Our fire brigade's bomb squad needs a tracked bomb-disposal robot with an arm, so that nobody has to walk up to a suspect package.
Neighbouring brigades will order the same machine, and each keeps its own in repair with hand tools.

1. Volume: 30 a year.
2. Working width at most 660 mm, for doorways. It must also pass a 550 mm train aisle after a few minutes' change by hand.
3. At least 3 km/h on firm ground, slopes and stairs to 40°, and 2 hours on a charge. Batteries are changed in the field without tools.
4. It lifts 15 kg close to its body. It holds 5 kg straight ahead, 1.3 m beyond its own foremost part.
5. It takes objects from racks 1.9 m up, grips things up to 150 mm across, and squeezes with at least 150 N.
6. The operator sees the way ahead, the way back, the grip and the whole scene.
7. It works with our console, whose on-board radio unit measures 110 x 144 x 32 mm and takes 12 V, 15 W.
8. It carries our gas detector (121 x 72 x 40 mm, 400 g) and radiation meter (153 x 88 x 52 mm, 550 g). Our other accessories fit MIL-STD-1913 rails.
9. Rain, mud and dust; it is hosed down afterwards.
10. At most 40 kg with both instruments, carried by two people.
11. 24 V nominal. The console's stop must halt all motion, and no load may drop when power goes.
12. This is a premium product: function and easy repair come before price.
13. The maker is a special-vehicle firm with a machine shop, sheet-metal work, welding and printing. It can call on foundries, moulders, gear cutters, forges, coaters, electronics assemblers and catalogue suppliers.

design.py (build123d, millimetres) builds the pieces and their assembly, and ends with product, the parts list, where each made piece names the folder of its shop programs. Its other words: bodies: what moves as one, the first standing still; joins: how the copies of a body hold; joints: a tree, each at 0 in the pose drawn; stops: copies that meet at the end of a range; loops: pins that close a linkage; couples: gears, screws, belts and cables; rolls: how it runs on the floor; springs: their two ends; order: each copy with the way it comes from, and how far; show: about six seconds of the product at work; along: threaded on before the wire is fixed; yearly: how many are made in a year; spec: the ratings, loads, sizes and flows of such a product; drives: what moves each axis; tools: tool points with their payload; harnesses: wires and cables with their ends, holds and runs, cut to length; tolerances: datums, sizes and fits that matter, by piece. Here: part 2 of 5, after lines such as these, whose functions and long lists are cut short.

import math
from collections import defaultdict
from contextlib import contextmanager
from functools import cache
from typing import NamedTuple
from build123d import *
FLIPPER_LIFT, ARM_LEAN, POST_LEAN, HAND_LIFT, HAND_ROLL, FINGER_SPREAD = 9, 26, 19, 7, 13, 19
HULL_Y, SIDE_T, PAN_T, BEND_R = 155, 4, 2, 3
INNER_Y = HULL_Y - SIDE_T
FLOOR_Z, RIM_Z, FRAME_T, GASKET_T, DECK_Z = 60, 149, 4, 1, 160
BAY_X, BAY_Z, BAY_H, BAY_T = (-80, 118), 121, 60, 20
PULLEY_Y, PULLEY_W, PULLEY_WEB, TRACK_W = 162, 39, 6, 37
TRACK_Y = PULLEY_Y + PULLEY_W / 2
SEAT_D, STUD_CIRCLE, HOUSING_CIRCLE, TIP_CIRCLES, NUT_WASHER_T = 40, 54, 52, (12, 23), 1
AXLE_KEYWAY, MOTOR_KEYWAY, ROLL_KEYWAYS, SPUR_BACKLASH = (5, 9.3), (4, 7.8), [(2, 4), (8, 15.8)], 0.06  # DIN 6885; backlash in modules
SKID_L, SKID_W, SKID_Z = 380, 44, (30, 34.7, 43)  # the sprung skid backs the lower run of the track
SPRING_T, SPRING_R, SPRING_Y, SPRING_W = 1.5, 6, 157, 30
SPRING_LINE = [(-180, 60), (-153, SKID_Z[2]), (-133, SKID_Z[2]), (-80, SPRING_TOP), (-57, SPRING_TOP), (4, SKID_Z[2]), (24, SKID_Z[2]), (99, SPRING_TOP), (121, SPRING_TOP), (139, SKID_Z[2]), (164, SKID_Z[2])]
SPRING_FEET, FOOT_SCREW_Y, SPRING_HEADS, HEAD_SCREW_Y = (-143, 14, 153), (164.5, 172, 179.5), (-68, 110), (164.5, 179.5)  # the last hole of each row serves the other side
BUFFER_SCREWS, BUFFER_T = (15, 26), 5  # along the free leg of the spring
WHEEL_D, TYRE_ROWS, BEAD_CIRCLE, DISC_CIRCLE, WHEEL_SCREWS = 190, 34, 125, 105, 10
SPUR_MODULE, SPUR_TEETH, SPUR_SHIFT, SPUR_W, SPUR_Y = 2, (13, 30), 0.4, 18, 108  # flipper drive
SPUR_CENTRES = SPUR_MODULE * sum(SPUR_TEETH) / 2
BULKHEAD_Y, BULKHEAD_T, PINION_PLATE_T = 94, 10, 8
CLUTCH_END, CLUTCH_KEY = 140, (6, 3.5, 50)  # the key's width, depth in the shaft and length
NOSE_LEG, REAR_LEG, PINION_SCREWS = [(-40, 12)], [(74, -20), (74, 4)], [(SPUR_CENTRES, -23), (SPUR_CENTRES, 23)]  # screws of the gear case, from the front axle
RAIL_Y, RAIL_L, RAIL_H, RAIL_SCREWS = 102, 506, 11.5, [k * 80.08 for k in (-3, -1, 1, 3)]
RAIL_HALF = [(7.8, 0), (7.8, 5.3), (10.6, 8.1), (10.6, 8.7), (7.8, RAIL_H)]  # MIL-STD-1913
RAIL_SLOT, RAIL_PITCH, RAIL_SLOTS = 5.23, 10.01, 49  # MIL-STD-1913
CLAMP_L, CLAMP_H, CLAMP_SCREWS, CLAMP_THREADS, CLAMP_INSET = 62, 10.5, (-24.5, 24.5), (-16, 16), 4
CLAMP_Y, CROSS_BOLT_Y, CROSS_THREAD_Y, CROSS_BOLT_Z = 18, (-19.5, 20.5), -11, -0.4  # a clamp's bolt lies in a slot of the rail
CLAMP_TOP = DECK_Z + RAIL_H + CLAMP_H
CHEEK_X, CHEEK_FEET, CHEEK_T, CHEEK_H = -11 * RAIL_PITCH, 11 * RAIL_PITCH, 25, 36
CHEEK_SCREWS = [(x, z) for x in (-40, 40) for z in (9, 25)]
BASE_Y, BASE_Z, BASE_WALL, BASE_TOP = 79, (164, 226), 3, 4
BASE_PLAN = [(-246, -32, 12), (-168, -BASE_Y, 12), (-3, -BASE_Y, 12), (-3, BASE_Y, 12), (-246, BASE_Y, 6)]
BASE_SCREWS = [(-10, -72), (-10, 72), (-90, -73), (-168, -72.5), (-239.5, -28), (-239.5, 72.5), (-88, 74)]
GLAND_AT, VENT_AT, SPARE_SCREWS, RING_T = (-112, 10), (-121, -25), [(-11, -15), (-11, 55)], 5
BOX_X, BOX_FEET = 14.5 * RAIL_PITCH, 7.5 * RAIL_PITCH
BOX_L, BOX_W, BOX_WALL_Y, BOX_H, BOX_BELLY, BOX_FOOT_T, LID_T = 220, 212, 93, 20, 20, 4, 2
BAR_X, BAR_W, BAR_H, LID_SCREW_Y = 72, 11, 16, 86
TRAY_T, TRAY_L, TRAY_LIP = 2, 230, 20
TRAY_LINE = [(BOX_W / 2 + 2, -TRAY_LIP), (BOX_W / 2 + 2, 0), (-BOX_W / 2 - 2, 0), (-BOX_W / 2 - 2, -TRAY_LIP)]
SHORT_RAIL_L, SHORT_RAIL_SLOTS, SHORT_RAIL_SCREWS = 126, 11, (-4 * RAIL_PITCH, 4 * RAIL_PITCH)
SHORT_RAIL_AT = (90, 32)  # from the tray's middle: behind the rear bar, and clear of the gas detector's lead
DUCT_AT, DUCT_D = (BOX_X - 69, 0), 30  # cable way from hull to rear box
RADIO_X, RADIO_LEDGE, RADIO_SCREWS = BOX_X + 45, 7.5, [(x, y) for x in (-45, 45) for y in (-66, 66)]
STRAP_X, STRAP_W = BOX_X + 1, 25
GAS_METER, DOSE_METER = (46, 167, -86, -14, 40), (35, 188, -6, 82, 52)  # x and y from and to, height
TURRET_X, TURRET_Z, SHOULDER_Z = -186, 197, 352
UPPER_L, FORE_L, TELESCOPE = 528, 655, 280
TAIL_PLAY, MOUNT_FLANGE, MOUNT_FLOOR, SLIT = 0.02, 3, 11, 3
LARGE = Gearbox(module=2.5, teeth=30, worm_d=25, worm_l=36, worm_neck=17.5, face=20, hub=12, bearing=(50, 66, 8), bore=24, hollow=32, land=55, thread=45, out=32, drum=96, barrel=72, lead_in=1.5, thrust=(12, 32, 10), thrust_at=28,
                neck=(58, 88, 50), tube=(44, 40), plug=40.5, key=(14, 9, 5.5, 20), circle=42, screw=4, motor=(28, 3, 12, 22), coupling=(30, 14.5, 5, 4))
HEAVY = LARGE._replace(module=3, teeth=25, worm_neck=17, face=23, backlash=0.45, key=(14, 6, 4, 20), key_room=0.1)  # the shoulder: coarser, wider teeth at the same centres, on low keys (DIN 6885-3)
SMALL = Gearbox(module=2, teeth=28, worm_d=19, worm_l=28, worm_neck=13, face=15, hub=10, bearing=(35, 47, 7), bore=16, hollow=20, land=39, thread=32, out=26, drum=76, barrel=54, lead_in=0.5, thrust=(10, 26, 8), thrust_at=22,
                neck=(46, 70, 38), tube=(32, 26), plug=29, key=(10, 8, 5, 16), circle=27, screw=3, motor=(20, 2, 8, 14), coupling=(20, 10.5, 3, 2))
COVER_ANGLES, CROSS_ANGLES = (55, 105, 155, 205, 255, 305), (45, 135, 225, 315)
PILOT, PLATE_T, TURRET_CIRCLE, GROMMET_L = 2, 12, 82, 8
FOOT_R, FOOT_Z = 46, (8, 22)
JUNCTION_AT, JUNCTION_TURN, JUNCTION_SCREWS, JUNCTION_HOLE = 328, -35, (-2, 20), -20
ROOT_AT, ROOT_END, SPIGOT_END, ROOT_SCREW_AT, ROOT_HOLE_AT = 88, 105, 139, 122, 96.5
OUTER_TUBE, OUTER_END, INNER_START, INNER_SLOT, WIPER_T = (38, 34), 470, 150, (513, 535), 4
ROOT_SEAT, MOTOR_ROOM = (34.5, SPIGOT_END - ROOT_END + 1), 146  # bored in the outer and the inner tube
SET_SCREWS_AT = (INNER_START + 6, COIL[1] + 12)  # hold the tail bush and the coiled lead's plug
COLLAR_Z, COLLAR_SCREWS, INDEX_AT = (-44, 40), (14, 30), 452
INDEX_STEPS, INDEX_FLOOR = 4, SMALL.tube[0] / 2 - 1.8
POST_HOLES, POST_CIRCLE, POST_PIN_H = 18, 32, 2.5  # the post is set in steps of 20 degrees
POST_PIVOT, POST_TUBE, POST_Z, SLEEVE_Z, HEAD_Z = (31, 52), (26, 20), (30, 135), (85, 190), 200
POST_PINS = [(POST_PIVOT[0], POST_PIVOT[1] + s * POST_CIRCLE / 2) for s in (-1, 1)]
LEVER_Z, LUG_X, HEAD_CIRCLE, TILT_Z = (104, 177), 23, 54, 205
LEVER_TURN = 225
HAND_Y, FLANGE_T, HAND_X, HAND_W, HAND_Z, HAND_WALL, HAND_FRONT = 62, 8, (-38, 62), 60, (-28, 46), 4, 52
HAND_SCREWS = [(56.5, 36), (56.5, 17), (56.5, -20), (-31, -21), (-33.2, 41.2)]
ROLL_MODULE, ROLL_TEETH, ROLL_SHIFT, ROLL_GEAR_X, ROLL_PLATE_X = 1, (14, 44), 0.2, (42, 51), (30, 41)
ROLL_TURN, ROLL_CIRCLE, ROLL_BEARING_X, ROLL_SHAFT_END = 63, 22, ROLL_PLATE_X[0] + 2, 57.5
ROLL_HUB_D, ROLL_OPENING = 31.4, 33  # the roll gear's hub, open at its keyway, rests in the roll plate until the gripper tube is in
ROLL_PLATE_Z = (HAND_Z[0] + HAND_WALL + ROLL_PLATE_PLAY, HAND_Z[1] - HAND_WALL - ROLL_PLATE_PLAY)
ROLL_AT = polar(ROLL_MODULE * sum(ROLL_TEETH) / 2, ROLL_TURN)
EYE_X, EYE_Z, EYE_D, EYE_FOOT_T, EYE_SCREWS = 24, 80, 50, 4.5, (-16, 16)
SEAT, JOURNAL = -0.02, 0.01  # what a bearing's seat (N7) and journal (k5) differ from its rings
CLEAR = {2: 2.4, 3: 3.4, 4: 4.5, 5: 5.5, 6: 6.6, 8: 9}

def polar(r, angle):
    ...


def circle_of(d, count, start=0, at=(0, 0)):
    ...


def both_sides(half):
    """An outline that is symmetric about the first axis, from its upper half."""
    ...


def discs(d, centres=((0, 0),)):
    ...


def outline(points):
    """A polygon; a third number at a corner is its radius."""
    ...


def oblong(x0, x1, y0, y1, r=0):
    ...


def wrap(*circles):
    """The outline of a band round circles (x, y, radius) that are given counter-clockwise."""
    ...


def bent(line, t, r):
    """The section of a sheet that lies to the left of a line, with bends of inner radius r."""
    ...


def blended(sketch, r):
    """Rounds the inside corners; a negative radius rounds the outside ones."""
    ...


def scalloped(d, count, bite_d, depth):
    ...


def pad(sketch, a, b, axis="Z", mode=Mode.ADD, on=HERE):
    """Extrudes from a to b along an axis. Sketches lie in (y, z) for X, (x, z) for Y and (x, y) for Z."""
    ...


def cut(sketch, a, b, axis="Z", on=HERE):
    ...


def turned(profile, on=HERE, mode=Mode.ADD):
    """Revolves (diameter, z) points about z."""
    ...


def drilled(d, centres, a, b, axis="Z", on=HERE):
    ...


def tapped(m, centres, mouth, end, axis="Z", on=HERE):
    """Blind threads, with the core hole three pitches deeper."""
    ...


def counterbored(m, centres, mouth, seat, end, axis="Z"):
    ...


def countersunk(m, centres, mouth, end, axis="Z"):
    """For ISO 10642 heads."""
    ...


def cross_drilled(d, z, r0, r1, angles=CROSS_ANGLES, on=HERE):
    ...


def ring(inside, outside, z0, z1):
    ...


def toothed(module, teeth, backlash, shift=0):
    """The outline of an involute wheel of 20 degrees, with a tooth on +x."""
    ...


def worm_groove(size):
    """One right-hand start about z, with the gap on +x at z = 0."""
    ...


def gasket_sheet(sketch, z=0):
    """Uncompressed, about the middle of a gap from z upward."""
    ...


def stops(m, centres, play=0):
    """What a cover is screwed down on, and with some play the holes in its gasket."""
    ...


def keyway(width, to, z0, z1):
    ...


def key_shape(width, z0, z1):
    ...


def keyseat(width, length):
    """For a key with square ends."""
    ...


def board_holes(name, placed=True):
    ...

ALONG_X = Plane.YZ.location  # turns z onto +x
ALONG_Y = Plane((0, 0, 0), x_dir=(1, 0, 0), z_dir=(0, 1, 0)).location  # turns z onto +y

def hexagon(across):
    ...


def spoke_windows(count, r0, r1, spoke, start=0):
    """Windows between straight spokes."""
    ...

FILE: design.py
@cache
def make_skid():
    x, (lip, sole, top) = SKID_L / 2, SKID_Z
    with BuildPart() as skid:
        pad(oblong(-x, x, -SKID_W / 2, SKID_W / 2, 3), lip, top)
        cut(oblong(-x, x, -TRACK_W / 2 - 0.5, TRACK_W / 2 + 0.5), lip, sole)
        cut(oblong(-x, x, -4.6, 4.6), sole, sole + 2)  # for the track's guide rib
        for s in (-1, 1):  # room for the tyres
            cut(oblong(x - 32, x + 20, s * 21, s * 40, 7), lip, top)
        drilled(2.7, [(at, s * (TRACK_Y - y)) for at in SPRING_FEET for y in FOOT_SCREW_Y[:2] for s in (-1, 1)], sole, top)
    return skid.part


FREE_LEG = Pos(SPRING_LINE[1][0], 0, SPRING_LINE[1][1]) * Rot(0, math.degrees(math.atan2(SPRING_LINE[0][1] - SPRING_LINE[1][1], SPRING_LINE[1][0] - SPRING_LINE[0][0])), 180)
SPRING_HOLES = [(x, SPRING_Y + SPRING_W / 2 - y) for xs, ys in ((SPRING_FEET, FOOT_SCREW_Y), (SPRING_HEADS, HEAD_SCREW_Y)) for x in xs for y in ys]


@cache
def make_skid_spring():
    with BuildPart() as spring:
        pad(bent(SPRING_LINE, SPRING_T, SPRING_R), -SPRING_W / 2, SPRING_W / 2, "Y")
        drilled(4.3, SPRING_HOLES, 0, BAY_Z)
        drilled(4.3, [(x, 0) for x in BUFFER_SCREWS], 0, SPRING_T, on=FREE_LEG)
    return spring.part


@cache
def make_spring_buffer():
    with BuildPart() as block:
        pad(oblong(BUFFER_SCREWS[0] - 5, BUFFER_SCREWS[1] + 5, -SPRING_W / 2, SPRING_W / 2, 2), -BUFFER_T, 0)
        drilled(2.7, [(x, 0) for x in BUFFER_SCREWS], -BUFFER_T, 0)
    return block.part


@cache
def make_bulkhead():
    wall = INNER_Y - BULKHEAD_Y
    with BuildPart() as plate:
        pad(outline([(-14, -27, 8), (81, -27, 3), (81, 11), (64, 27, 8), (-12, 27, 8), (-30, 22), (-46, 22, 3), (-46, 2)]), 0, BULKHEAD_T)
        pad(outline([(-46, 2), (-34, 2, 3), (-34, 22), (-46, 22, 3)]), 0, wall)
        pad(outline([(68, -27), (81, -27, 3), (81, 11), (68, 11, 3)]), 0, wall - PINION_PLATE_T)
        drilled(42 + SEAT, [(0, 0)], 2, BULKHEAD_T)
        drilled(38, [(0, 0)], 0, 2)
        drilled(22, [(SPUR_CENTRES, 0)], 0, BULKHEAD_T)
        drilled(32.05, [(SPUR_CENTRES, 0)], 0, 2.5)
        countersunk(5, circle_of(40, 4, 45, (SPUR_CENTRES, 0)), BULKHEAD_T, 0)
        tapped(5, NOSE_LEG, wall, wall - 10)
        tapped(5, REAR_LEG, wall - PINION_PLATE_T, wall - 18)
    return plate.part


@cache
def make_pinion_plate():
    with BuildPart() as plate:
        pad(outline([(23, -10, 6), (36, -29, 5), (81, -27, 3), (81, 11, 3), (47, 30, 8), (36, 29, 5), (23, 10, 6)]), 0, PINION_PLATE_T)
        drilled(32 + SEAT, [(SPUR_CENTRES, 0)], 0, 7)
        drilled(28, [(SPUR_CENTRES, 0)], 7, PINION_PLATE_T)
        drilled(CLEAR[5], REAR_LEG, 0, PINION_PLATE_T)
        drilled(5, PINION_SCREWS, 0, PINION_PLATE_T)
    return plate.part


def spur_blank(module, teeth, shift, bore, width):
    tip = round(module * (teeth + 2 + 2 * shift), 2)
    return [(bore + 0.8, 0), (tip, 0), (tip, width), (bore + 0.8, width), (bore, width - 0.4), (bore, 0.4)]


def spur_gear(module, teeth, shift, blank, key=None):
    z0, z1 = min(z for _, z in blank), max(z for _, z in blank)
    with BuildPart() as gear:
        turned([(d + 1 if d == max(blank)[0] else d, z) for d, z in blank])
        pad(toothed(module, teeth, SPUR_BACKLASH * module, shift), z0, z1, mode=Mode.INTERSECT)
        if key:
            keyway(*key, z0, z1)
    return gear.part


PINION_SEAT, PINION_HUB = INNER_Y - PINION_PLATE_T - SPUR_Y, -10
FLIPPER_PINION = [(12.83, PINION_HUB), (20.5, PINION_HUB), (20.5, 0), *spur_blank(SPUR_MODULE, SPUR_TEETH[0], SPUR_SHIFT, 12.03, SPUR_W)[1:3], (22, SPUR_W), (22, PINION_SEAT), (20 + JOURNAL, PINION_SEAT),
                  (20 + JOURNAL, PINION_SEAT + 6.5), (19, PINION_SEAT + 7), (12.83, PINION_SEAT + 7), (12.03, PINION_SEAT + 6.6), (12.03, PINION_HUB + 0.4)]
FLIPPER_GEAR = spur_blank(SPUR_MODULE, SPUR_TEETH[1], -SPUR_SHIFT, 35.05, SPUR_W)


@cache
def make_flipper_pinion():
    return spur_gear(SPUR_MODULE, SPUR_TEETH[0], SPUR_SHIFT, FLIPPER_PINION, MOTOR_KEYWAY)


@cache
def make_flipper_gear():
    return spur_gear(SPUR_MODULE, SPUR_TEETH[1], -SPUR_SHIFT, FLIPPER_GEAR)


@cache
def make_clutch_hub():
    end = CLUTCH_END - SPUR_Y
    with BuildPart() as hub:
        turned([(20.03, -12), (30 + JOURNAL, -12), (30 + JOURNAL, -5), (33, -5), (33, -3.5), (52, -3.5), (52, 0), (35, 0), (35, end), (20.03, end)])
        keyway(CLUTCH_KEY[0], 12.8, -12, end)
    return hub.part


@cache
def make_clutch_nut():  # with its lining and disc spring
    with BuildPart() as nut:
        turned([(35, 0), (52, 0), (52, 3), (44, 5), (35, 5)])
        pad(hexagon(41) - discs(35), 5, 10)
    return nut.part


@cache
def make_flipper_sensor():
    with BuildPart() as sensor:
        turned([(34, 0), (62, 0), (62, 12), (28.2, 12), (28.2, 2), (34, 2)])
        drilled(4, circle_of(HOUSING_CIRCLE, 4, 45), 0, 10)
    return sensor.part


RIM = [(96, 5), (138, 5), (138, 7), (131, 7), (131, 13), (137, 13), (137, 15.5), (121, 15.5), (121, 49), (137, 49), (137, 53), (131, 53), (131, 58.5), (130, 59), (118, 59), (117, 58.5), (117, 9), (96, 9)]


@cache
def make_rim():
    with BuildPart() as rim:
        turned(RIM)
        tapped(3, circle_of(BEAD_CIRCLE, WHEEL_SCREWS), 59, 51.5)
        drilled(CLEAR[3], circle_of(DISC_CIRCLE, WHEEL_SCREWS), 5, 9)
    return rim.part


@cache
def make_bead_ring():
    with BuildPart() as part:
        pad(discs(137) - discs(117), 0, 2)
        drilled(CLEAR[3], circle_of(BEAD_CIRCLE, WHEEL_SCREWS), 0, 2)
    return part.part


@cache
def make_wheel_disc():
    with BuildPart() as disc:
        pad(discs(114) - discs(SEAT_D + 0.3), 0, 5)
        for window in spoke_windows(6, 35, 47, 15, 30):
            cut(window, 0, 5)
        drilled(8.9, circle_of(STUD_CIRCLE, 6), 0, 5)  # the heads of the hub's screws drive the wheel
        drilled(3, circle_of(DISC_CIRCLE, WHEEL_SCREWS), 0, 5)
    return disc.part


STAR_NUT = [(SEAT_D, 0), (48, 0), (48, 17.4), (49.2, 18), (58, 18), (58, 26), (0, 26), (0, 15.5), (41, 15.5), (41, 11.5), (SEAT_D, 11.5)]


@cache
def make_star_nut():
    with BuildPart() as nut:
        turned(STAR_NUT)
        cut(discs(70) - outline([(*polar(r, k * 45), f) for k, (r, f) in enumerate([(33, 2.5), (13, 14)] * 4)]), 17, 26)
    return nut.part


@cache
def make_tyre():
    r, mid = WHEEL_D / 2, 33
    wall = [(69.5, 19.25), (64, 19.25), (64, 26.75), (70, 26.75), (72, 30, 3), (83, 31.5, 8), (90, 20, 14), (90.5, 0)]  # each bead is squeezed from 7.5 to 6
    shoulder, bar, centre = [(84, 29.5), (90, 30), (r - 2, 23), (87, 22)], [(88, 18), (r - 0.8, 19), (r - 0.1, 4), (88, 4)], [(88, -3), (r, -3), (r, 3), (88, 3)]
    with BuildPart() as tyre:
        turned([(2 * p[0], mid + p[1], *p[2:]) for p in both_sides(wall)])
        knob = lambda points, s: extrude(Plane.XZ * outline([(x, mid + s * z) for x, z in points]), 4, both=True, mode=Mode.PRIVATE)
        row = [*(Rot(0, 0, 180 / TYRE_ROWS) * knob(bar, s) for s in (-1, 1)), *(knob(shoulder, s) for s in (-1, 1)), knob(centre, 1)]
        add([Rot(0, 0, 90 + k * 360 / TYRE_ROWS) * one for k in range(TYRE_ROWS) for one in row])
    return tyre.part


# ================================================================ deck fittings
RAIL_SECTION = [*RAIL_HALF, *((-y, z) for y, z in reversed(RAIL_HALF))]


def slotted_rail(length, slots, screws):
    with BuildPart() as rail:
        pad(outline(RAIL_SECTION), -length / 2, length / 2, "X")
        with Locations(*(((k - (slots - 1) / 2) * RAIL_PITCH, 0, RAIL_H) for k in range(slots))):
            Box(RAIL_SLOT, 30, 6, mode=Mode.SUBTRACT)
        counterbored(4, [(x, 0) for x in screws], RAIL_H, 4, 0)
    return rail.part


@cache
def make_rail():
    return slotted_rail(RAIL_L, RAIL_SLOTS, RAIL_SCREWS)


@cache
def make_short_rail():
    return slotted_rail(SHORT_RAIL_L, SHORT_RAIL_SLOTS, SHORT_RAIL_SCREWS)


JAW_HEEL = 7  # the jaw rocks on its upper edge, and has 0.9 of take-up below it
DOVETAIL_W, DOVETAIL_H = 28.2, 6  # over the flanks of a MIL-STD-1913 rail


@cache
def make_rail_clamp():
    x, y = CLAMP_L / 2, DOVETAIL_W / 2
    with BuildPart() as clamp:
        pad(oblong(-x, x, CROSS_BOLT_Y[0], CLAMP_Y, 3), -7, CLAMP_H)
        cut(outline([(y, 0), (y - DOVETAIL_H, -DOVETAIL_H), (y - DOVETAIL_H, -7), (DOVETAIL_H - y, -7), (DOVETAIL_H - y, -DOVETAIL_H), (-y, 0)]), -x, x, "X")
        cut(oblong(-9.2, 9.2, JAW_HEEL, 20), -7, CLAMP_H)
        cut(key_shape(CLEAR[5] + 0.2, -8, 12), 0, CROSS_BOLT_Z + CLEAR[5] / 2 + 0.1)
        drilled(5, [(0, CROSS_BOLT_Z)], CROSS_BOLT_Y[0], CROSS_THREAD_Y, "Y")
        drilled(CLEAR[5], [(0, CROSS_BOLT_Z)], CROSS_THREAD_Y, 0, "Y")
        counterbored(4, [(at, -CLAMP_INSET) for at in CLAMP_SCREWS], 0, 4.5, CLAMP_H)
        drilled(4, [(at, -CLAMP_INSET) for at in CLAMP_THREADS], 0, CLAMP_H)
    return clamp.part


@cache
def make_clamp_jaw():
    back = CROSS_BOLT_Y[1]
    with BuildPart() as jaw:
        pad(outline([(JAW_HEEL, CLAMP_H - 1.5), (JAW_HEEL, CLAMP_H), (back, CLAMP_H, 2), (back, -7, 2), (8, -7), (8, -6), (15.5, 1.5, 2.1), (7.9, 1.5)]), -9, 9, "X")
        drilled(CLEAR[5], [(0, CROSS_BOLT_Z)], 6, back, "Y")
    return jaw.part


@cache
def make_deck_socket():
    with BuildPart() as socket:
        turned([(0, -14), (14, -14), (14, -8), (16, -8), (16, 0), (23, 0), (23, 4), (20, 4), (20, 9), (17, 9), (17, 18), (0, 18)])
    return socket.part


@cache
def make_plug():
    with BuildPart() as plug:
        turned([(17, 0), (24, 0), (25, 1), (25, 10), (19, 12), (19, 26), (12, 32), (9, 50), (0, 50), (0, 9), (17, 9)])
    return plug.part


@cache
def make_socket_cap():
    with BuildPart() as cap:
        turned([(17, 0), (26, 0), (26, 13), (23, 15), (0, 15), (0, 9), (17, 9)])
    return cap.part


@cache
def make_small_socket():
    with BuildPart() as socket:
        turned([(0, -14), (10, -14), (10, -8), (12, -8), (12, 0), (15, 0), (15, 5), (10, 5), (10, 13), (0, 13)])
    return socket.part


@cache
def make_small_plug():
    with BuildPart() as plug:
        turned([(10, 0), (13, 0), (13, 14), (6, 22), (0, 22), (0, 8), (10, 8)])
    return plug.part


@cache
def make_antenna():
    with BuildPart() as whip:
        turned([(10, 0), (14, 0), (14, 26), (16, 26), (16, 40), (13, 40), (12, 112), (7, 142), (5, 192), (7, 194), (7, 202), (4, 204), (0, 204), (0, 8), (10, 8)])
    return whip.part


@cache
def make_vent_plug():
    with BuildPart() as vent:
        turned([(0, -6), (8, -6), (8, 0), (13, 0), (13, 4), (9, 7), (0, 7)])
    return vent.part


@cache
def make_dryer_cap():
    with BuildPart() as cap:
        turned([(0, -8), (8, -8), (8, 0), (14, 0), (14, 28), (22, 30), (22, 39), (19, 41), (0, 41)])
    return cap.part


BOX_SCREWS = [(i * BOX_FEET + x, j * (RAIL_Y - CLAMP_INSET)) for i in (-1, 1) for x in CLAMP_THREADS for j in (-1, 1)]
LID_SCREWS = [(i * BAR_X, j * LID_SCREW_Y) for i in (-1, 1) for j in (-1, 1)]


def box_plan():
    """The outline, the well and the two shallow side bays."""
    x, y = BOX_L / 2, BOX_WALL_Y
    return oblong(-x, x, -y, y, 6), oblong(3 - x, x - 3, -79, 79, 11), oblong(-64, 64, 5 - y, y - 5, 11)


@cache
def make_box_gasket():
    rim, well, bays = box_plan()
    with BuildPart() as gasket:
        gasket_sheet(rim - well - bays - stops(4, LID_SCREWS, 0.4), -GASKET_T)
    return gasket.part


@cache
def make_rear_box():
    x, y, (rim, well, bays) = BOX_L / 2, BOX_WALL_Y, box_plan()
    with BuildPart() as box:
        pad(rim, 0, BOX_H - GASKET_T)
        pad(stops(4, LID_SCREWS), 0, BOX_H)
        pad(oblong(-x, x, -BOX_W / 2, BOX_W / 2, 6) - oblong(-48, 48, y, 2 * y, 11) - oblong(-48, 48, -2 * y, -y, 11), 0, BOX_FOOT_T)
        pad(oblong(-x, x, -82, 82, 12), -BOX_BELLY, 0)
        cut(well, RADIO_LEDGE - BOX_BELLY, BOX_H)
        cut(blended(well - oblong(-12, x, 59, y) - oblong(-12, x, -y, -59), -10.5), 2.5 - BOX_BELLY, 0)
        cut(bays, 3, BOX_H)
        drilled(DUCT_D, [(DUCT_AT[0] - BOX_X, 0)], -BOX_BELLY, 0)
        tapped(3, [(RADIO_X - BOX_X + a, b) for a, b in RADIO_SCREWS], RADIO_LEDGE - BOX_BELLY, RADIO_LEDGE - BOX_BELLY - 4)
        drilled(CLEAR[4], BOX_SCREWS, 0, BOX_FOOT_T)
        tapped(4, LID_SCREWS, BOX_H, BOX_H - 10)
        drilled(8, [(0, 9)], -y, 6 - y, "Y")
    return box.part


@cache
def make_box_lid():
    with BuildPart() as lid:
        pad(box_plan()[0], 0, LID_T)
        drilled(CLEAR[4], LID_SCREWS, 0, LID_T)
    return lid.part


@cache
def make_tray_bar():
    y = BOX_W / 2
    with BuildPart() as bar:
        pad(oblong(-BAR_W / 2, BAR_W / 2, -y, y), 0, BAR_H)
        counterbored(4, [(0, -LID_SCREW_Y), (0, LID_SCREW_Y)], BAR_H, 10, 0)
        cut(key_shape(BAR_W - 4, 8 - LID_SCREW_Y, LID_SCREW_Y - 8), 2.5, BAR_H)
        for s in (-1, 1):
            cut(oblong(-BAR_W, BAR_W, s * (y - 3), s * y), BAR_H - 3, BAR_H)  # room for the tray's bends
            tapped(4, [(0, 6)], s * y, s * (y - 8), "Y")
    return bar.part


STRAP_SLOTS = (GAS_METER[2] - 1, DOSE_METER[3] + 1)


@cache
def make_tray():
    with BuildPart() as tray:
        pad(bent(TRAY_LINE, TRAY_T, BEND_R), -TRAY_L / 2, TRAY_L / 2, "X")
        for s in (-1, 1):
            for j in (-1, 1):  # the lips stop short of the ends
                cut(oblong(s * 88, s * TRAY_L, j * (BOX_W / 2 - 5), j * BOX_W), -TRAY_LIP, 0)
        drilled(CLEAR[4], [(s * BAR_X, 6 - BAR_H - TRAY_T) for s in (-1, 1)], -BOX_W, BOX_W, "Y")
        drilled(CLEAR[4], [(SHORT_RAIL_AT[0], SHORT_RAIL_AT[1] + y) for y in SHORT_RAIL_SCREWS], -TRAY_T, 0)
        for y in STRAP_SLOTS:
            cut(oblong(STRAP_X - BOX_X - 14, STRAP_X - BOX_X + 14, y - math.copysign(1, y), y + math.copysign(3, y), 1.5), -TRAY_T, 0)
    return tray.part


@cache
def make_radio():
    with BuildPart() as radio:
        pad(oblong(-55, 55, -72, 72, 5), 0, 3)
        pad(oblong(-55, 55, -60, 60, 5), 3, 32)
        drilled(CLEAR[3], RADIO_SCREWS, 0, 3)
    return radio.part


def instrument(x0, x1, y0, y1, height, corner, panels):
    x, y = (x1 - x0) / 2, (y1 - y0) / 2
    with BuildPart() as case:
        pad(oblong(-x, x, -y, y, corner), 0, height)
        fillet(case.edges().group_by(Axis.Z)[-1], 5)
        cut(oblong(-x - 1, x + 1, -y - 1, y + 1) - oblong(1 - x, x - 1, 1 - y, y - 1, corner - 1), 0.4 * height, 0.4 * height + 3)  # the seam
        for panel in panels:
            cut(panel, height - 1, height)
    return case.part


@cache
def make_gas_detector():
    return instrument(*GAS_METER, 13, [oblong(-6, 46, -22, 24, 3), *(Pos(x, y) * Rot(0, 0, 45) * key_shape(2.5, -8, 8) for x in range(-47, -20, 6) for y in (-19, 0, 19))])


@cache
def make_dose_meter():
    return instrument(*DOSE_METER, 8, [oblong(-64, -50, -32, 32, 2), oblong(-40, -16, -28, 28, 2), oblong(-6, 62, -34, 34, 3) - discs(13, [(x, y) for x in (8, 48) for y in (-20, 20)])])


@cache
def make_strap():
    (near, far), low, high = STRAP_SLOTS, GAS_METER[4] - 5, DOSE_METER[4] - 5
    loop = lambda t: wrap((near + 2, -1, 1 + t), (far - 2, -1, 1 + t), (far - 6, high, 5 + t), (DOSE_METER[2] + 5, high, 5 + t), (near + 6, low, 5 + t))
    with BuildPart() as strap:
        pad(loop(1.5) - loop(0), -STRAP_W / 2, STRAP_W / 2, "X")
        pad(outline([(-30, 0, 2), (-8, -8, 2), (STRAP_W / 2, 34), (-STRAP_W / 2, 40)]), high + 6.4, high + 8)  # its free end
    return strap.part


# ================================================================ worm joints
def worm_place(size, hand):
    """The worm's frame in its gearbox: z toward the motor, x toward the wheel."""
    return Plane((size.centres, 0, 0), x_dir=(-1, 0, 0), z_dir=(0, hand, 0)).location


def neck_slits(size, hand):
    """The slit that frees the pinch lugs from the drum, and the one between them: y and x from and to, and the depth."""
    neck0, neck1, d = size.neck
    y, depth = hand * (neck0 + SLIT / 2), size.lug[1] - d / 2
    return [(y, size.centres - d / 2 - SLIT, y, size.centres + d / 2 + SLIT, depth), (hand * (neck1 + SLIT), size.centres, y + hand, size.centres, depth + 3.3)]


def joint_housing(size, hand, hung=False):
    """hand: the side of y on which the motor lies. A housing hangs in the arm base, or its slit neck is pinched on the link's tube."""
    r, (neck0, neck1, neck_d), seat, (lug, reach), m = size.drum / 2, size.neck, size.thrust[1], size.lug, size.screw + 1
    along, far, room, floor = worm_place(size, hand), size.worm_seat, size.coupling[0] + 1, neck0 - MOUNT_FLANGE
    x0, x1 = size.centres - neck_d / 2, size.centres + neck_d / 2
    corners = [(0, 0, r), (size.barrel - 4, 4 - r, 4), (size.barrel, neck0, 0), (x0 - 6, neck0, 0)]
    flare = [(size.barrel, neck0 - 20), (x1, neck0 - 6), (x1, neck0), (size.barrel, neck0)]
    neck = discs(neck_d - 0.4, [(size.centres, 0)])
    with BuildPart() as housing:
        pad(wrap(*[(x, hand * y, c) for x, y, c in corners][::hand]) + outline([(x, hand * y) for x, y in flare]), -size.back, size.top)
        pad(oblong(x0, x1, hand * (neck0 - 6), hand * neck0), -neck_d / 2, 0)
        if hung:
            pad(neck, hand * neck0, hand * neck1, "Y")
            tapped(4, circle_of(TURRET_CIRCLE, 6, 30), size.top, size.top - 8.2)
        else:
            pad(blended(neck + oblong(size.centres - lug, size.centres + lug, -reach, 0, 2), 5.5), hand * neck0, hand * neck1, "Y")
            for ya, xa, yb, xb, depth in neck_slits(size, hand):
                cut(wrap((xa, ya, SLIT / 2), (xb, yb, SLIT / 2)), -reach, depth - reach)
            pinch = [(hand * y, z) for y, z in size.pinch]
            drilled(CLEAR[m], pinch, size.centres, size.centres + lug, "X")
            drilled(m, pinch, size.centres - lug, size.centres, "X")
        turned([(0, -size.back), (size.cavity + 1, -size.back), (size.cavity, 0.5 - size.back), (size.cavity, size.hub), (size.bearing[1] + SEAT + 1, size.hub),
                (size.bearing[1] + SEAT, size.hub + 0.5), (size.bearing[1] + SEAT, size.back), (size.land + 3, size.back), (size.land + 3, size.back + 0.5), (size.land + 0.1, size.back + 0.5), (size.land + 0.1, size.top), (0, size.top)], mode=Mode.SUBTRACT)
        turned([(0, -r), (seat + 2, -r), (seat + 2, -far), (seat + 0.5, -far), (seat + 0.5, 3 - far), (seat + SEAT / 2, 3 - far), (seat + SEAT / 2, far), (seat - 6, far), (seat - 6, far + 2.5), (room, far + 2.5), (room, floor),
                (size.tube[0] + 0.04, floor), (size.tube[0] + 0.04, neck1 - 0.5), (size.tube[0] + 1.04, neck1), (0, neck1)], along, Mode.SUBTRACT)
        cross_drilled(CLEAR[m], size.cross_at, 0, neck_d / 2, on=along)
        tapped(3, [polar(r - 3.5, a) for a in COVER_ANGLES], -size.back, 7 - size.back)
    return housing.part


@cache
def make_turret_housing():
    return joint_housing(LARGE, -1, hung=True)


@cache
def make_shoulder_housing():
    return joint_housing(LARGE, 1)


@cache
def make_elbow_housing():
    return joint_housing(LARGE, -1)


@cache
def make_wrist_housing():
    return joint_housing(SMALL, -1)


def cover_profile(size):
    top, back, hub, seat = -size.top, -size.back, -size.hub, size.bearing[1] + SEAT
    return [(size.land + 1.1, top), (size.drum - 1, top), (size.drum, top + 0.5), (size.drum, back), (size.cavity - 0.04, back), (size.cavity - 0.04, hub - size.lead_in), (size.cavity - 2 * size.lead_in, hub), (seat + 1, hub), (seat, hub - 0.5),
            (seat, back), (size.land + 3, back), (size.land + 3, back - 0.5), (size.land + 0.1, back - 0.5), (size.land + 0.1, top + 0.8)]


def joint_cover(size):
    with BuildPart() as cover:
        turned(cover_profile(size))
        drilled(CLEAR[3], [polar(size.drum / 2 - 3.5, a) for a in COVER_ANGLES], -size.top, -size.back)
    return cover.part


@cache
def make_joint_cover():
    return joint_cover(LARGE)


@cache
def make_wrist_cover():
    return joint_cover(SMALL)


def seal_groove(size, way):
    """The land beyond a bearing, with the groove for an O-ring of 1.5."""
    return [(d, way * (size.back + z)) for d, z in ((size.land, 0), (size.land, 1.4), (size.land - 2.3, 1.4), (size.land - 2.3, 3.4), (size.land, 3.4))]


def shaft_profile(size):
    d, end, step = size.bearing[0] + JOURNAL, -size.back - 7, 0.5 - size.back
    return [(size.hollow + 2, end), (size.thread - 1.4, end), (size.thread, end + 0.7), (size.thread, step - 2), (size.thread - 1.6, step - 2), (size.thread - 1.6, step), (d - 1, step), (d, step + 0.5), (d, size.back),
            *seal_groove(size, 1), (size.land, size.out - 0.5), (size.land - 1, size.out), (size.bore + 2, size.out), (size.bore, size.out - 1),
            (size.bore, size.out - 15), (size.hollow, size.out - 17), (size.hollow, end + 1)]


def joint_shaft(size, screws):
    width, _, depth, length = size.key
    with BuildPart() as shaft:
        turned(shaft_profile(size))
        for s in (-1, 1):
            cut(keyseat(width, length), s * (size.bearing[0] / 2 - depth), s * size.bearing[0], "X")
        tapped(size.screw, circle_of(size.circle, screws, 180 / screws), size.out, size.out - 11.5)
        drilled(size.screw + 1, size.dowels, size.out - 7.5, size.out)
    return shaft.part


@cache
def make_joint_shaft():
    return joint_shaft(LARGE, 8)

@cache
def make_shoulder_shaft():
    return joint_shaft(HEAVY, 8)


@cache
def make_elbow_shaft():
    return joint_shaft(LARGE, 6)


@cache
def make_wrist_shaft():
    return joint_shaft(SMALL, 6)


@cache
def make_worm_wheel(size):
    """The throated wheel of a matched set: its teeth wrap the worm."""
    m, d, half = size.module, size.bearing[0], size.face / 2
    boss = [(d + 13, half), (d + 13, size.hub - 0.5)] if half < size.hub - 0.5 else []
    side = [(size.cavity - 1, half), *boss, (size.land, size.hub - 0.5), (size.land, size.hub), (d + 0.8, size.hub), (d + 0.05, size.hub - 0.4)]
    step, hob = 360 / size.teeth, size.centres + 0.3 * size.worm_d
    gap = Rot(0, 0, -step / 2) * (outline([(0, 0), *(polar(m * (size.teeth / 2 + 1.5), a) for a in (0.05 * step, 0.95 * step))]) - toothed(m, size.teeth, size.backlash))
    gash = Rot(-size.lead_angle, 0, 0) * Solid.revolve(gap.face().rotate(Axis((hob, 0, 0), (0, 1, 0)), -75), 150, Axis((hob, 0, 0), (0, 1, 0)))
    with BuildPart() as wheel:
        turned([*side, *((a, -z) for a, z in reversed(side))])
        Torus(hob, hob - m * (size.teeth / 2 + 0.9), mode=Mode.SUBTRACT)
        add([Rot(0, 0, (k + 0.5) * step) * gash for k in range(size.teeth)], mode=Mode.SUBTRACT)
        cut(oblong(-size.keyway, size.keyway, -size.key[0] / 2, size.key[0] / 2), -size.hub, size.hub)
    return wheel.part


@cache
def make_worm(size):
    (_, hub, gap, key), d, half, tip, stub = size.coupling, size.thrust[0] + JOURNAL, size.worm_l / 2, size.worm_d + 2 * size.module, size.motor[2] - TAIL_PLAY
    end, tail, neck = size.worm_seat, size.coupling_at - gap / 2 - 0.5, size.worm_neck
    side = [(tip, half - 2), (neck, half), (neck, size.thrust_at), (d, size.thrust_at)]
    with BuildPart() as shaft:
        turned([(0, -end), (d - 0.8, -end), (d, 0.4 - end), *((a, -z) for a, z in reversed(side)), *side, (d, end), (stub, end + 1), (stub, tail - 0.3), (stub - 0.6, tail), (0, tail)])
        worm_groove(size)
        cut(key_shape(key, tail - hub + 0.5 - key / 2, tail + key), size.motor[2] / 2 - 0.6 * key, d, "X")
    return shaft.part


@cache
def make_coupling_hub(size):  # its slotted face looks along +z, half a gap short of the origin
    (d, length, gap, key), bore = size.coupling, size.motor[2]
    with BuildPart() as hub:
        turned(ring(bore + 0.02, d, -gap / 2 - length, -gap / 2))
        keyway(key + 0.02, (bore + key) / 2, -gap / 2 - length, 0)
        cut(oblong(-d / 8, d / 8, -d, d), -gap / 2 - 0.15 * d, 0)
    return hub.part


@cache
def make_coupling_disc(size):
    d, _, gap, _ = size.coupling
    with BuildPart() as disc:
        pad(discs(d), 0.1 - gap / 2, gap / 2 - 0.1)
        for turn, s in ((0, -1), (90, 1)):
            pad(Rot(0, 0, turn) * oblong(-d / 8, d / 8, -d, d) & discs(d) - discs(size.motor[2] + 1), 0, s * (gap / 2 + 0.15 * d - 0.2))
    return disc.part


def cap_profile(size):
    d, length = size.thrust[1] + 2, size.drum / 2 - size.worm_seat + 1
    return [(0, 1.5), (d - 8, 1.5), (d - 8, 0), (d - 2.4, 0), (d - 2.4, 1.5), (d, 2.7), (d, length - 1), (d - 2, length), (0, length)]


def worm_cap(size):
    """Screws in on the outer bearing and sets the worm's end play."""
    length = cap_profile(size)[-1][1]
    with BuildPart() as cap:
        turned(cap_profile(size))
        drilled(3.2, circle_of(size.thrust[1] / 2 + 2, 2), length - 4, length)  # for a pin spanner
    return cap.part


@cache
def make_worm_cap():
    return worm_cap(LARGE)


@cache
def make_wrist_cap():
    return worm_cap(SMALL)


def nut_profile(size, wheel=0):
    end = -size.back - 7
    rim = [(size.land, end - 0.5), (wheel, end - 0.5), (wheel, end - 7.5), (size.thread, end - 7.5)] if wheel else [(size.land, end), (size.thread, end)]
    return [(size.thread, -size.back), *seal_groove(size, -1), *rim]


def shaft_nut(size):
    with BuildPart() as nut:
        turned(nut_profile(size))
        cut(oblong(-size.land, size.land, -2.6, 2.6), -size.back - 7, -size.back - 5.5)  # for a slotted key
    return nut.part


@cache
def make_shaft_nut():
    return shaft_nut(LARGE)


@cache
def make_wrist_nut():
    return shaft_nut(SMALL)


HAND_WHEEL = nut_profile(LARGE, 96)


@cache
def make_hand_wheel():
    with BuildPart() as wheel:
        turned(HAND_WHEEL)
        drilled(24, circle_of(112, 12), -40, -LARGE.top)
    return wheel.part


def mount_profile(size):
    """A cup round the coupling. Its flange is piloted in the housing, its floor pilots the motor, and it backs the tube's end."""
    start, end, cup, hole, pilot = size.neck[0] - MOUNT_FLANGE, size.motor_at, size.coupling[0] + 5, size.motor[2] + size.coupling[3] + 0.5, size.motor[3] + 0.03
    return [(cup, start), (size.tube[0] - 1, start), (size.tube[0], start + 0.5), (size.tube[0], size.neck[0]), (size.plug - 0.04, size.neck[0]), (size.plug - 0.04, end - 0.5), (size.plug - 1, end),
            (pilot, end), (pilot, end - 2.5), (hole, end - 2.5), (hole, end - MOUNT_FLOOR), (cup, end - MOUNT_FLOOR)]


def motor_mount(size):
    circle, m = size.motor[:2]
    with BuildPart() as mount:
        turned(mount_profile(size))
        counterbored(m, circle_of(circle, 4), size.motor_at - MOUNT_FLOOR, size.motor_at - 6, size.motor_at)
        cross_drilled(size.screw + 1, size.cross_at, 0, size.plug / 2)
    return mount.part


@cache
def make_motor_mount():
    return motor_mount(LARGE)


@cache
def make_wrist_mount():
    return motor_mount(SMALL)


MOTOR_SLEEVE = ring(LARGE.plug, LARGE.tube[0], *LARGE.neck[:2])


@cache
def make_motor_sleeve():
    with BuildPart() as sleeve:
        turned(MOTOR_SLEEVE)
        cross_drilled(CLEAR[5], LARGE.cross_at, 0, 30)
    return sleeve.part


# ================================================================ arm base and links
def base_room():
    room = outline([(-243, -30.3, 9), (-167, BASE_WALL - BASE_Y, 9), (-6, BASE_WALL - BASE_Y, 9), (-6, BASE_Y - BASE_WALL, 9), (-243, BASE_Y - BASE_WALL, 9)])
    return blended(room - discs(10, BASE_SCREWS), -8.5)


@cache
def make_base_gasket():
    with BuildPart() as gasket:
        gasket_sheet(outline(BASE_PLAN) - base_room() - stops(3, BASE_SCREWS, 0.4))
    return gasket.part


@cache
def make_arm_base():
    z0, z1 = BASE_Z[0] + GASKET_T, BASE_Z[1]
    with BuildPart() as base:
        pad(outline(BASE_PLAN), z0, z1)
        chamfer(base.edges().group_by(Axis.Z)[-1], 1.5)
        cut(base_room(), z0, z1 - BASE_TOP)
        pad(stops(3, BASE_SCREWS), BASE_Z[0], z0)
        tapped(3, BASE_SCREWS, BASE_Z[0], z0 + 6)
        drilled(3, SPARE_SCREWS, z1 - BASE_TOP, z1)
        drilled(LARGE.land + 2, [(TURRET_X, 0)], z0, z1)
        drilled(CLEAR[4], circle_of(TURRET_CIRCLE, 6, 0, (TURRET_X, 0)), z1 - BASE_TOP, z1)
        pad(discs(18, [GLAND_AT]), z1 - 8, z1)
        drilled(12, [GLAND_AT], z1 - 8, z1)
        drilled(8, [VENT_AT], z1 - BASE_TOP, z1)
        for s in (-1, 1):
            drilled(CLEAR[5], [(CHEEK_X + x, CLAMP_TOP + z) for x, z in CHEEK_SCREWS], s * BASE_Y, s * (BASE_Y - 6), "Y")
    return base.part


@cache
def make_turret_flange():
    with BuildPart() as flange:
        pad(discs(LARGE.drum) - discs(69), 0, RING_T)
        countersunk(4, circle_of(TURRET_CIRCLE, 6), RING_T, 0)
    return flange.part


@cache
def make_base_floor():
    with BuildPart() as floor:
        pad(outline(BASE_PLAN), 0, BASE_WALL)
        countersunk(3, [*BASE_SCREWS, (TURRET_X, 0)], 0, BASE_WALL)
        drilled(4.2, board_holes("arm"), 0, BASE_WALL)
    return floor.part


CHEEK_LINE, CHEEK_BEVEL = [(-143, 0), (143, 0), (143, 11), (96, CHEEK_H), (-96, CHEEK_H), (-143, 11)], 5


@cache
def make_base_cheek():
    with BuildPart() as cheek:
        pad(outline(CHEEK_LINE), 0, CHEEK_T)
        chamfer(cheek.edges().group_by(Axis.Z)[-1].sort_by(Axis.Y)[1:], CHEEK_BEVEL)
        cut(outline([(-104, 6, 3.5), (104, 6, 3.5), (84, 26, 6), (-84, 26, 6)]), CHEEK_T - 12, CHEEK_T)  # the sunk side panel
        for s in (-1, 1):
            cut(wrap((s * 101, 20, 4.5), (s * 121, 9.5, 4.5)), CHEEK_T - 20, CHEEK_T)
        for x0, x1 in ((-92, -46), (-34, 34), (46, 92)):
            cut(oblong(x0, x1, 3, CHEEK_H - 3, 6.5), 0, 10.5)
        tapped(5, CHEEK_SCREWS, 0, 8.3)
        tapped(4, [(s * CHEEK_FEET + x, RAIL_Y - CLAMP_INSET - BASE_Y) for s in (-1, 1) for x in CLAMP_SCREWS], 0, 8, "Y")
    return cheek.part


@cache
def make_gland():
    with BuildPart() as gland:
        turned([(6, -8), (12, -8), (12, 5.5), (16.8, 5.5), (16.8, 16), (12, 22), (6, 22)])
        pad(hexagon(15) - discs(8), 0, 3.5)
    return gland.part


@cache
def make_turret_ring_stator():
    with BuildPart() as stator:
        turned([(3, 0), (10, 0), (10, 10), (22, 10), (22, 50), (0, 50), (0, 7), (3, 7)])
    return stator.part


BRACKET_Z = TURRET_Z + LARGE.out - PILOT


@cache
def make_shoulder_bracket():
    h, inner = SHOULDER_Z - BRACKET_Z, PILOT - LARGE.out
    outer, screws = inner - PLATE_T, circle_of(LARGE.circle, 8, 22.5)
    with BuildPart() as bracket:
        pad(wrap((0, h, 30), (12 - FOOT_R, FOOT_Z[0] + 12, 12), (FOOT_R - 12, FOOT_Z[0] + 12, 12)), outer, inner, "Y")
        chamfer(bracket.edges().group_by(Axis.Y)[0], 3)
        pad(outline([(-FOOT_R, inner), (FOOT_R, inner), (34, 40, 32), (-34, 40, 32)]), *FOOT_Z)
        pad(discs(68), 0, FOOT_Z[0])
        cut(wrap((0, 44, 12), (0, h - 44, 8.5)), outer, inner, "Y")
        drilled(LARGE.hollow, [(0, 0)], 0, FOOT_Z[1])
        drilled(LARGE.land + 0.05, [(0, 0)], 0, PILOT)
        drilled(CLEAR[4], screws, 0, FOOT_Z[1])
        drilled(LARGE.dowel_hole, [(y, x) for x, y in LARGE.dowels], 0, PILOT + 6)
        drilled(LARGE.dowel_hole, [(x, h) for x, _ in LARGE.dowels], inner - PILOT - 6, inner, "Y")
        drilled(LARGE.bore, [(0, h)], outer, inner, "Y")
        drilled(LARGE.land + 0.05, [(0, h)], inner - PILOT, inner, "Y")
        counterbored(4, [(x, h + z) for x, z in screws], outer, outer + 3, inner, "Y")
    return bracket.part


@cache
def make_upper_arm_tube():
    with BuildPart() as tube:
        turned(ring(*LARGE.tube[::-1], LARGE.neck[0], UPPER_L - LARGE.neck[0]))
        for z in (LARGE.neck[0], UPPER_L - LARGE.neck[1]):
            drilled(LARGE.plug, [(0, 0)], z, z + LARGE.neck[1] - LARGE.neck[0])
        for z in (LARGE.cross_at, UPPER_L - LARGE.cross_at):
            cross_drilled(CLEAR[5], z, 0, 30)
        cross_drilled(15, JUNCTION_AT + JUNCTION_HOLE, 0, 30, [90 + JUNCTION_TURN])
        for z in JUNCTION_SCREWS:
            cross_drilled(3, JUNCTION_AT + z, 0, 30, [90 + JUNCTION_TURN])
    return tube.part


@cache
def make_junction_box():
    with BuildPart() as box:
        pad(oblong(-15, 15, -30, 30, 4), 17, 40, "X")
        chamfer(box.edges().group_by(Axis.X)[-1], 2)
        drilled(LARGE.tube[0], [(0, 0)], -30, 30)
        drilled(CLEAR[3], [(0, z) for z in JUNCTION_SCREWS], 17, 40, "X")
        drilled(6.2, [(0, z) for z in JUNCTION_SCREWS], 39, 40, "X")
    return box.part


@cache
def make_forearm_root():
    """x is up and y along the forearm."""
    inner = LARGE.out - PILOT
    outer, d = inner + PLATE_T, ROOT_SEAT[0] - 0.1
    with BuildPart() as root:
        pad(wrap((0, 0, 31), (*POST_PIVOT, 21), (21, ROOT_END, 0), (-21, ROOT_END, 0)), inner, outer)
        pad(outline([(-21, -21, 20), (21, -21, 20), (21, inner), (-21, inner)]), ROOT_AT, ROOT_END, "Y")
        turned([(0, ROOT_END), (d, ROOT_END), (d, SPIGOT_END - 0.5), (d - 1, SPIGOT_END), (0, SPIGOT_END)], ALONG_Y)
        drilled(21, [(0, 0)], ROOT_AT, SPIGOT_END, "Y")
        cross_drilled(4, ROOT_SCREW_AT, 0, 20, on=ALONG_Y)
        cross_drilled(12.5, ROOT_HOLE_AT, 0, 22, [90], ALONG_Y)
        drilled(LARGE.bore, [(0, 0)], inner, outer)
        drilled(LARGE.land + 0.05, [(0, 0)], inner, LARGE.out)
        counterbored(4, circle_of(LARGE.circle, 6, 30), outer, outer - 3, inner)
        drilled(LARGE.dowel_hole, LARGE.dowels, inner, LARGE.out + 6)
        drilled(8, [POST_PIVOT], inner, outer)
        drilled(3.98, POST_PINS, inner, outer)
    return root.part


@cache
def make_outer_tube():
    with BuildPart() as tube:
        turned(ring(*OUTER_TUBE[::-1], ROOT_END, OUTER_END - WIPER_T))
        drilled(ROOT_SEAT[0], [(0, 0)], ROOT_END, ROOT_END + ROOT_SEAT[1])
        cross_drilled(CLEAR[4], ROOT_SCREW_AT, 0, 20)
        cross_drilled(8.4, INDEX_AT, 0, 20, [0])
        cross_drilled(6.2, INDEX_AT, 0, 20, [180])
    return tube.part


@cache
def make_inner_tube():
    end = FORE_L - SMALL.neck[0]
    with BuildPart() as tube:
        turned(ring(*SMALL.tube[::-1], INNER_START, end))
        drilled(SMALL.plug, [(0, 0)], end - MOTOR_ROOM, end)
        cut(key_shape(4.1, INDEX_AT - TELESCOPE - 2.05, INDEX_AT + 2.05), -20, -INDEX_FLOOR, "X")  # guides and stops the telescope
        drilled(6.1, [(0, INDEX_AT - k * TELESCOPE / INDEX_STEPS) for k in range(INDEX_STEPS + 1)], INDEX_FLOOR, 20, "X")
        cross_drilled(CLEAR[4], FORE_L - SMALL.cross_at, 0, 20)
        cut(key_shape(9, *INNER_SLOT), 0, 20, "Y")
        for z in SET_SCREWS_AT:
            cross_drilled(4, z, 0, 20, [90])
    return tube.part


@cache
def make_tube_grommet():
    z0, z1 = INNER_SLOT
    with BuildPart() as grommet:
        pad(key_shape(9.5, z0 - 0.25, z1 + 0.25) - key_shape(6, z0 + 1.5, z1 - 1.5), 0, 20, "Y")
        turned(ring(SMALL.plug, SMALL.tube[0] + 1, z0 - 1, z1 + 1), mode=Mode.INTERSECT)
    return grommet.part


TAIL_BUSH = [(22, -10), (32.8, -10), (33.8, -9.5), (33.8, 0), (25.8, 0), (25.8, 11.5), (24.8, 12), (22, 12)]


@cache
def make_tail_bush():
    with BuildPart() as bush:
        turned(TAIL_BUSH)
        cross_drilled(4.1, SET_SCREWS_AT[0] - INNER_START, 0, 20, [90])
    return bush.part


@cache
def make_coil_end(d, groove, at, length):  # a moulded end of the coiled lead, with the groove that screw tips hold it by
    with BuildPart() as end:
        turned([(0, 0), (d, 0), (d, at - 2.1), (groove, at - 2.1), (groove, at + 2.1), (d, at + 2.1), (d, length), (0, length)])
    return end.part


@cache
def make_telescope_collar():
    """It is bonded on the outer tube; the pinch screws of its slit nose set the play of the inner one."""
    z0, z1 = COLLAR_Z
    screws = [(-25, z) for z in COLLAR_SCREWS]
    with BuildPart() as collar:
        pad(discs(43), z0, 0)
        pad(wrap((0, 0, 22.5), (22, -4, 4), (22, 4, 4)) + wrap((0, 0, 22.5), (-21, 4, 4), (-21, -4, 4)), z0 + 14, 4)
        pad(blended(discs(40) + oblong(-30, 0, -10, 10), 5.5), 4, z1)
        cut(outline([(-30, z1 - 4), (-26, z1), (-30, z1)]), -10, 10, "Y")
        drilled(OUTER_TUBE[0] + 0.1, [(0, 0)], z0, 0)
        drilled(SMALL.tube[0] + 0.06, [(0, 0)], 0, z1)
        cut(key_shape(SLIT, 2, z1 + SLIT), -35, 0, "X")
        drilled(CLEAR[4], screws, -10, 0, "Y")
        drilled(4, screws, 0, 10, "Y")
        cross_drilled(8, INDEX_AT - OUTER_END, 0, 30, [0])
        cross_drilled(6, INDEX_AT - OUTER_END, 0, 30, [180])
    return collar.part


@cache
def make_index_knob():
    """From the tip of its dog."""
    with BuildPart() as knob:
        turned([(0, 0), (5.4, 0), (6, 0.3), (6, 3.5), (8, 3.5), (8, 14), (0, 14)])
        pad(wrap(*((x, y, 8) for x, y in circle_of(11, 3))), 14, 23)
        fillet(knob.edges().group_by(Axis.Z)[-1], 2)
    return knob.part


@cache
def make_guide_screw():
    with BuildPart() as screw:
        turned([(0, 0), (4, 0), (4, 3.2), (6, 3.8), (6, 10), (0, 10)])
        cut(hexagon(3), 7, 10)
    return screw.part


# ================================================================ camera post
@cache
def make_post_foot():
    d = POST_TUBE[1] - 0.1
    with BuildPart() as foot:
        pad(wrap((0, 0, 21), (13, POST_Z[0], 0), (-13, POST_Z[0], 0)), -10, 10, "Y")
        turned([(0, POST_Z[0]), (d, POST_Z[0]), (d, 54.5), (d - 1, 55), (0, 55)])
        drilled(14, [(0, 0)], -10, 10, "Y")
        drilled(4.1, circle_of(POST_CIRCLE, POST_HOLES, -POST_LEAN), 9.5 - POST_PIN_H, 10, "Y")
        drilled(4, [(0, 42)], -10, 10, "Y")
    return foot.part


POST_KNOB = [(8.5, -19), (13, -19), (13.95, -18.5), (13.95, 0), (42, 0), (42, 12), (38, 14), (13.7, 14), (12.92, 13.6), (12.92, 5), (8.5, 5)]  # pressed on the knurled head of its screw


@cache
def make_post_knob():
    with BuildPart() as knob:
        turned(POST_KNOB)
    return knob.part


@cache
def make_post_tube():
    with BuildPart() as tube:
        turned(ring(*POST_TUBE[::-1], *POST_Z))
        cross_drilled(CLEAR[4], 42, 0, 20, [-90])
    return tube.part


@cache
def make_post_sleeve():
    z0, z1 = SLEEVE_Z
    with BuildPart() as sleeve:
        pad(wrap((0, 0, 18), (18, -4, 3), (18, 4, 3)), z0 + 36, z1, on=Rot(0, 0, LEVER_TURN))
        pad(wrap((0, 0, 18), (LUG_X + 5, -15, 3), (LUG_X + 5, 15, 3)), z0, z0 + 36)
        drilled(POST_TUBE[0] + 0.06, [(0, 0)], z0, z1)
        cut(oblong(0, 40, -1, 1), z0, z1)
        cut(oblong(9, 40, -20, 20), z1 - 45, z1)
        drilled(CLEAR[6], [(LUG_X, LEVER_Z[0])], -18, 0, "Y")
        drilled(6, [(LUG_X, LEVER_Z[0])], 0, 18, "Y")
        cross_drilled(6, LEVER_Z[1], 0, 25, [LEVER_TURN])
    return sleeve.part


CAMERA_STEM = [(16, -60), (25, -60), (26, -59.5), (26, -5), (66, -5), (66, 0), (16, 0)]


@cache
def make_camera_stem():
    with BuildPart() as stem:
        turned(CAMERA_STEM)
        drilled(CLEAR[4], circle_of(HEAD_CIRCLE, 4, 45), -5, 0)
    return stem.part


@cache
def make_clamp_lever(stud):
    with BuildPart() as lever:
        turned([(0, -stud), (6, -stud), (6, 0), (13, 0), (13, 6), (18, 8), (16, 24), (8, 25), (8, 23), (0, 23)])
        pad(wrap((10, 0, 6), (62, 0, 4.5)), 12, 20, on=Rot(0, -14, 0))
    return lever.part


@cache
def make_pan_base():
    with BuildPart() as base:
        turned([(0, 0), (66, 0), (66, 44), (64, 44), (64, 46), (66, 46), (66, 56), (64, 56), (64, 58), (66, 58), (66, 68), (30.1, 68), (30.1, 50), (0, 50)])
        drilled(4, circle_of(HEAD_CIRCLE, 4, 45), 0, 10)
        for angle in range(30, 360, 60):  # the heads of its case screws
            pad(discs(4.5, [(0, 5), (0, 63)]), 32, 34, "X", on=Rot(0, 0, angle))
    return base.part


@cache
def make_pan_yoke():
    with BuildPart() as yoke:
        pad(outline(both_sides([(-56, 22, 3), (-40, 38, 3), (40, 38, 3), (56, 22, 3)])), 68.2, 98)
        turned([(0, 50), (30, 50), (30, 98), (64, 98), (64, 132), (0, 132)])
        pad(oblong(-30, 30, 0, 64, 6), 98, 132)
        pad(wrap((0, TILT_Z, 30), (-30, 120, 0), (30, 120, 0)), 46, 64, "Y")
        drilled(24.1, [(0, TILT_Z)], 46, 60, "Y")
    return yoke.part


@cache
def make_zoom_camera():
    with BuildPart() as camera:
        turned([(0, -44), (78, -44), (80, -50), (90, -50), (90, 110, 12), (0, 110)], ALONG_X)
        turned([(0, -36), (28, -36), (28, -38), (36, -38), (36, -20), (32, -18), (32, 36, 5), (0, 36)], Pos(0, 0, 60) * ALONG_X)  # the lamp
        pad(discs(24), 40, 60, "Y")
    return camera.part


# ================================================================ wrist and gripper
WRIST_SCREWS = circle_of(SMALL.circle, 6)


@cache
def make_wrist_flange():
    with BuildPart() as flange:
        pad(scalloped(96, 12, 24, 4), 0, FLANGE_T)
        drilled(SMALL.land + 0.05, [(0, 0)], 0, PILOT)
        drilled(SMALL.bore, [(0, 0)], 0, FLANGE_T)
        drilled(CLEAR[3], circle_of(SMALL.circle, 6, 30), 0, FLANGE_T)
        drilled(SMALL.dowel_hole, SMALL.dowels, 0, FLANGE_T)
    return flange.part


def hand_outline():
    (x0, x1), (z0, z1) = HAND_X, HAND_Z
    return outline([(x0, z0, 5), (x1, z0, 8), (x1, z1, 10), (x0, z1, 5)])


def hand_room():
    (x0, _), (z0, z1), wall = HAND_X, HAND_Z, HAND_WALL
    corners = [(x0 + wall, z0 + 17), (x0 + 17, z0 + wall), (HAND_FRONT, z0 + wall), (HAND_FRONT, z1 - wall), (x0 + 11.5, z1 - wall), (x0 + wall, z1 - 11.5)]
    return outline([(x, z, 6.5) for x, z in corners]) + discs(13, [(HAND_FRONT - 5.3, z0 + wall + 5.3)])  # one corner is run out for the roll gear


@cache
def make_wrist_gasket():
    with BuildPart() as gasket:
        gasket_sheet(hand_outline() - hand_room() - stops(3, HAND_SCREWS, 0.4))
    return gasket.part


PINION_SLOT = (8, ROLL_SHAFT_END - 2.5, 15)  # lets the pinion's shaft in: its width, the x of its end's centre and the y of its floor
SOCKET_AT, RING_SCREW_X, RING_X = (12, -8), 20, (14, 30, 42)  # y and z of the camera's socket on the wrist box; the slip ring


@cache
def make_wrist_box():
    """x is the roll axis; the open side is +y."""
    (x0, x1), (z0, z1), y, wall, front = HAND_X, HAND_Z, HAND_W / 2, HAND_WALL, HAND_FRONT
    plate = [(sum(ROLL_PLATE_X) / 2, s * 18) for s in (-1, 1)]
    with BuildPart() as box:
        pad(hand_outline(), -y, y - GASKET_T, "Y")
        chamfer(box.edges().group_by(Axis.Y)[0], 2.5)
        pad(stops(3, HAND_SCREWS), 0, y, "Y")
        cut(hand_room(), wall - y, y, "Y")
        cut(wrap(*((x, ROLL_AT[1], PINION_SLOT[0] / 2) for x in (front - 5, PINION_SLOT[1]))), PINION_SLOT[2], y, "Y")
        drilled(10 + SEAT, [ROLL_AT], front, x1, "X")
        turned([(0, front - 1), (38, front - 1), (38, x1 - 7), (42 + SEAT, x1 - 7), (42 + SEAT, x1 - 0.5), (43 + SEAT, x1), (0, x1)], ALONG_X, Mode.SUBTRACT)
        drilled(SMALL.bore, [(0, 0)], -y, 0, "Y")
        drilled(CLEAR[3], WRIST_SCREWS, -y, 0, "Y")
        drilled(SMALL.dowel_hole, [(b, a) for a, b in SMALL.dowels], -y, 0, "Y")
        tapped(3, HAND_SCREWS, y, y - 7, "Y")
        countersunk(3, plate, z1, z1 - wall)
        countersunk(3, [*plate, (RING_SCREW_X, 0)], z0, z0 + wall)
        drilled(3, [(EYE_X + x, 0) for x in EYE_SCREWS], z1 - wall - 1, z1)
        drilled(12, [SOCKET_AT], x0, x0 + wall + 4, "X")
    return box.part


@cache
def make_wrist_lid():
    with BuildPart() as lid:
        pad(hand_outline(), -4, 0)
        chamfer(lid.edges().group_by(Axis.Z)[0], 2.5)
        drilled(CLEAR[3], HAND_SCREWS, -4, 0)
    return lid.part


ROLL_SCREWS = circle_of(ROLL_CIRCLE, 4, ROLL_TURN + 45, ROLL_AT)


@cache
def make_roll_plate():
    t, (z0, z1) = ROLL_PLATE_X[1] - ROLL_PLATE_X[0], ROLL_PLATE_Z
    with BuildPart() as plate:
        pad(oblong(-23, 28.5, z0, z1, 1), 0, t)
        turned([(0, 0), (38 + SEAT, 0), (37 + SEAT, 0.5), (37 + SEAT, t - 2), (ROLL_OPENING, t - 2), (ROLL_OPENING, t), (0, t)], mode=Mode.SUBTRACT)
        drilled(14.05, [ROLL_AT], 0, t)
        counterbored(3, ROLL_SCREWS, t, 6, 0)
        for z, s in ((z0, 1), (z1, -1)):
            tapped(3, [(-18, t / 2), (18, t / 2)], z, z + s * 7.5, "Y")
    return plate.part


ROLL_W = ROLL_GEAR_X[1] - ROLL_GEAR_X[0]
ROLL_PINION = spur_blank(ROLL_MODULE, ROLL_TEETH[0], ROLL_SHIFT, 6.03, ROLL_W)
ROLL_GEAR = [(25.03, -3), (29, -3), (29, -2.5), (ROLL_HUB_D, -2.5), (ROLL_HUB_D, 0), *spur_blank(ROLL_MODULE, ROLL_TEETH[1], -ROLL_SHIFT, 25.03, ROLL_W)[1:-1]]
PINION_BUSH = [(0, HAND_FRONT), (9, HAND_FRONT), (10.02, HAND_FRONT + 0.5), (10.02, HAND_X[1]), (0, HAND_X[1])]


@cache
def make_roll_pinion():
    return spur_gear(ROLL_MODULE, ROLL_TEETH[0], ROLL_SHIFT, ROLL_PINION, ROLL_KEYWAYS[0])
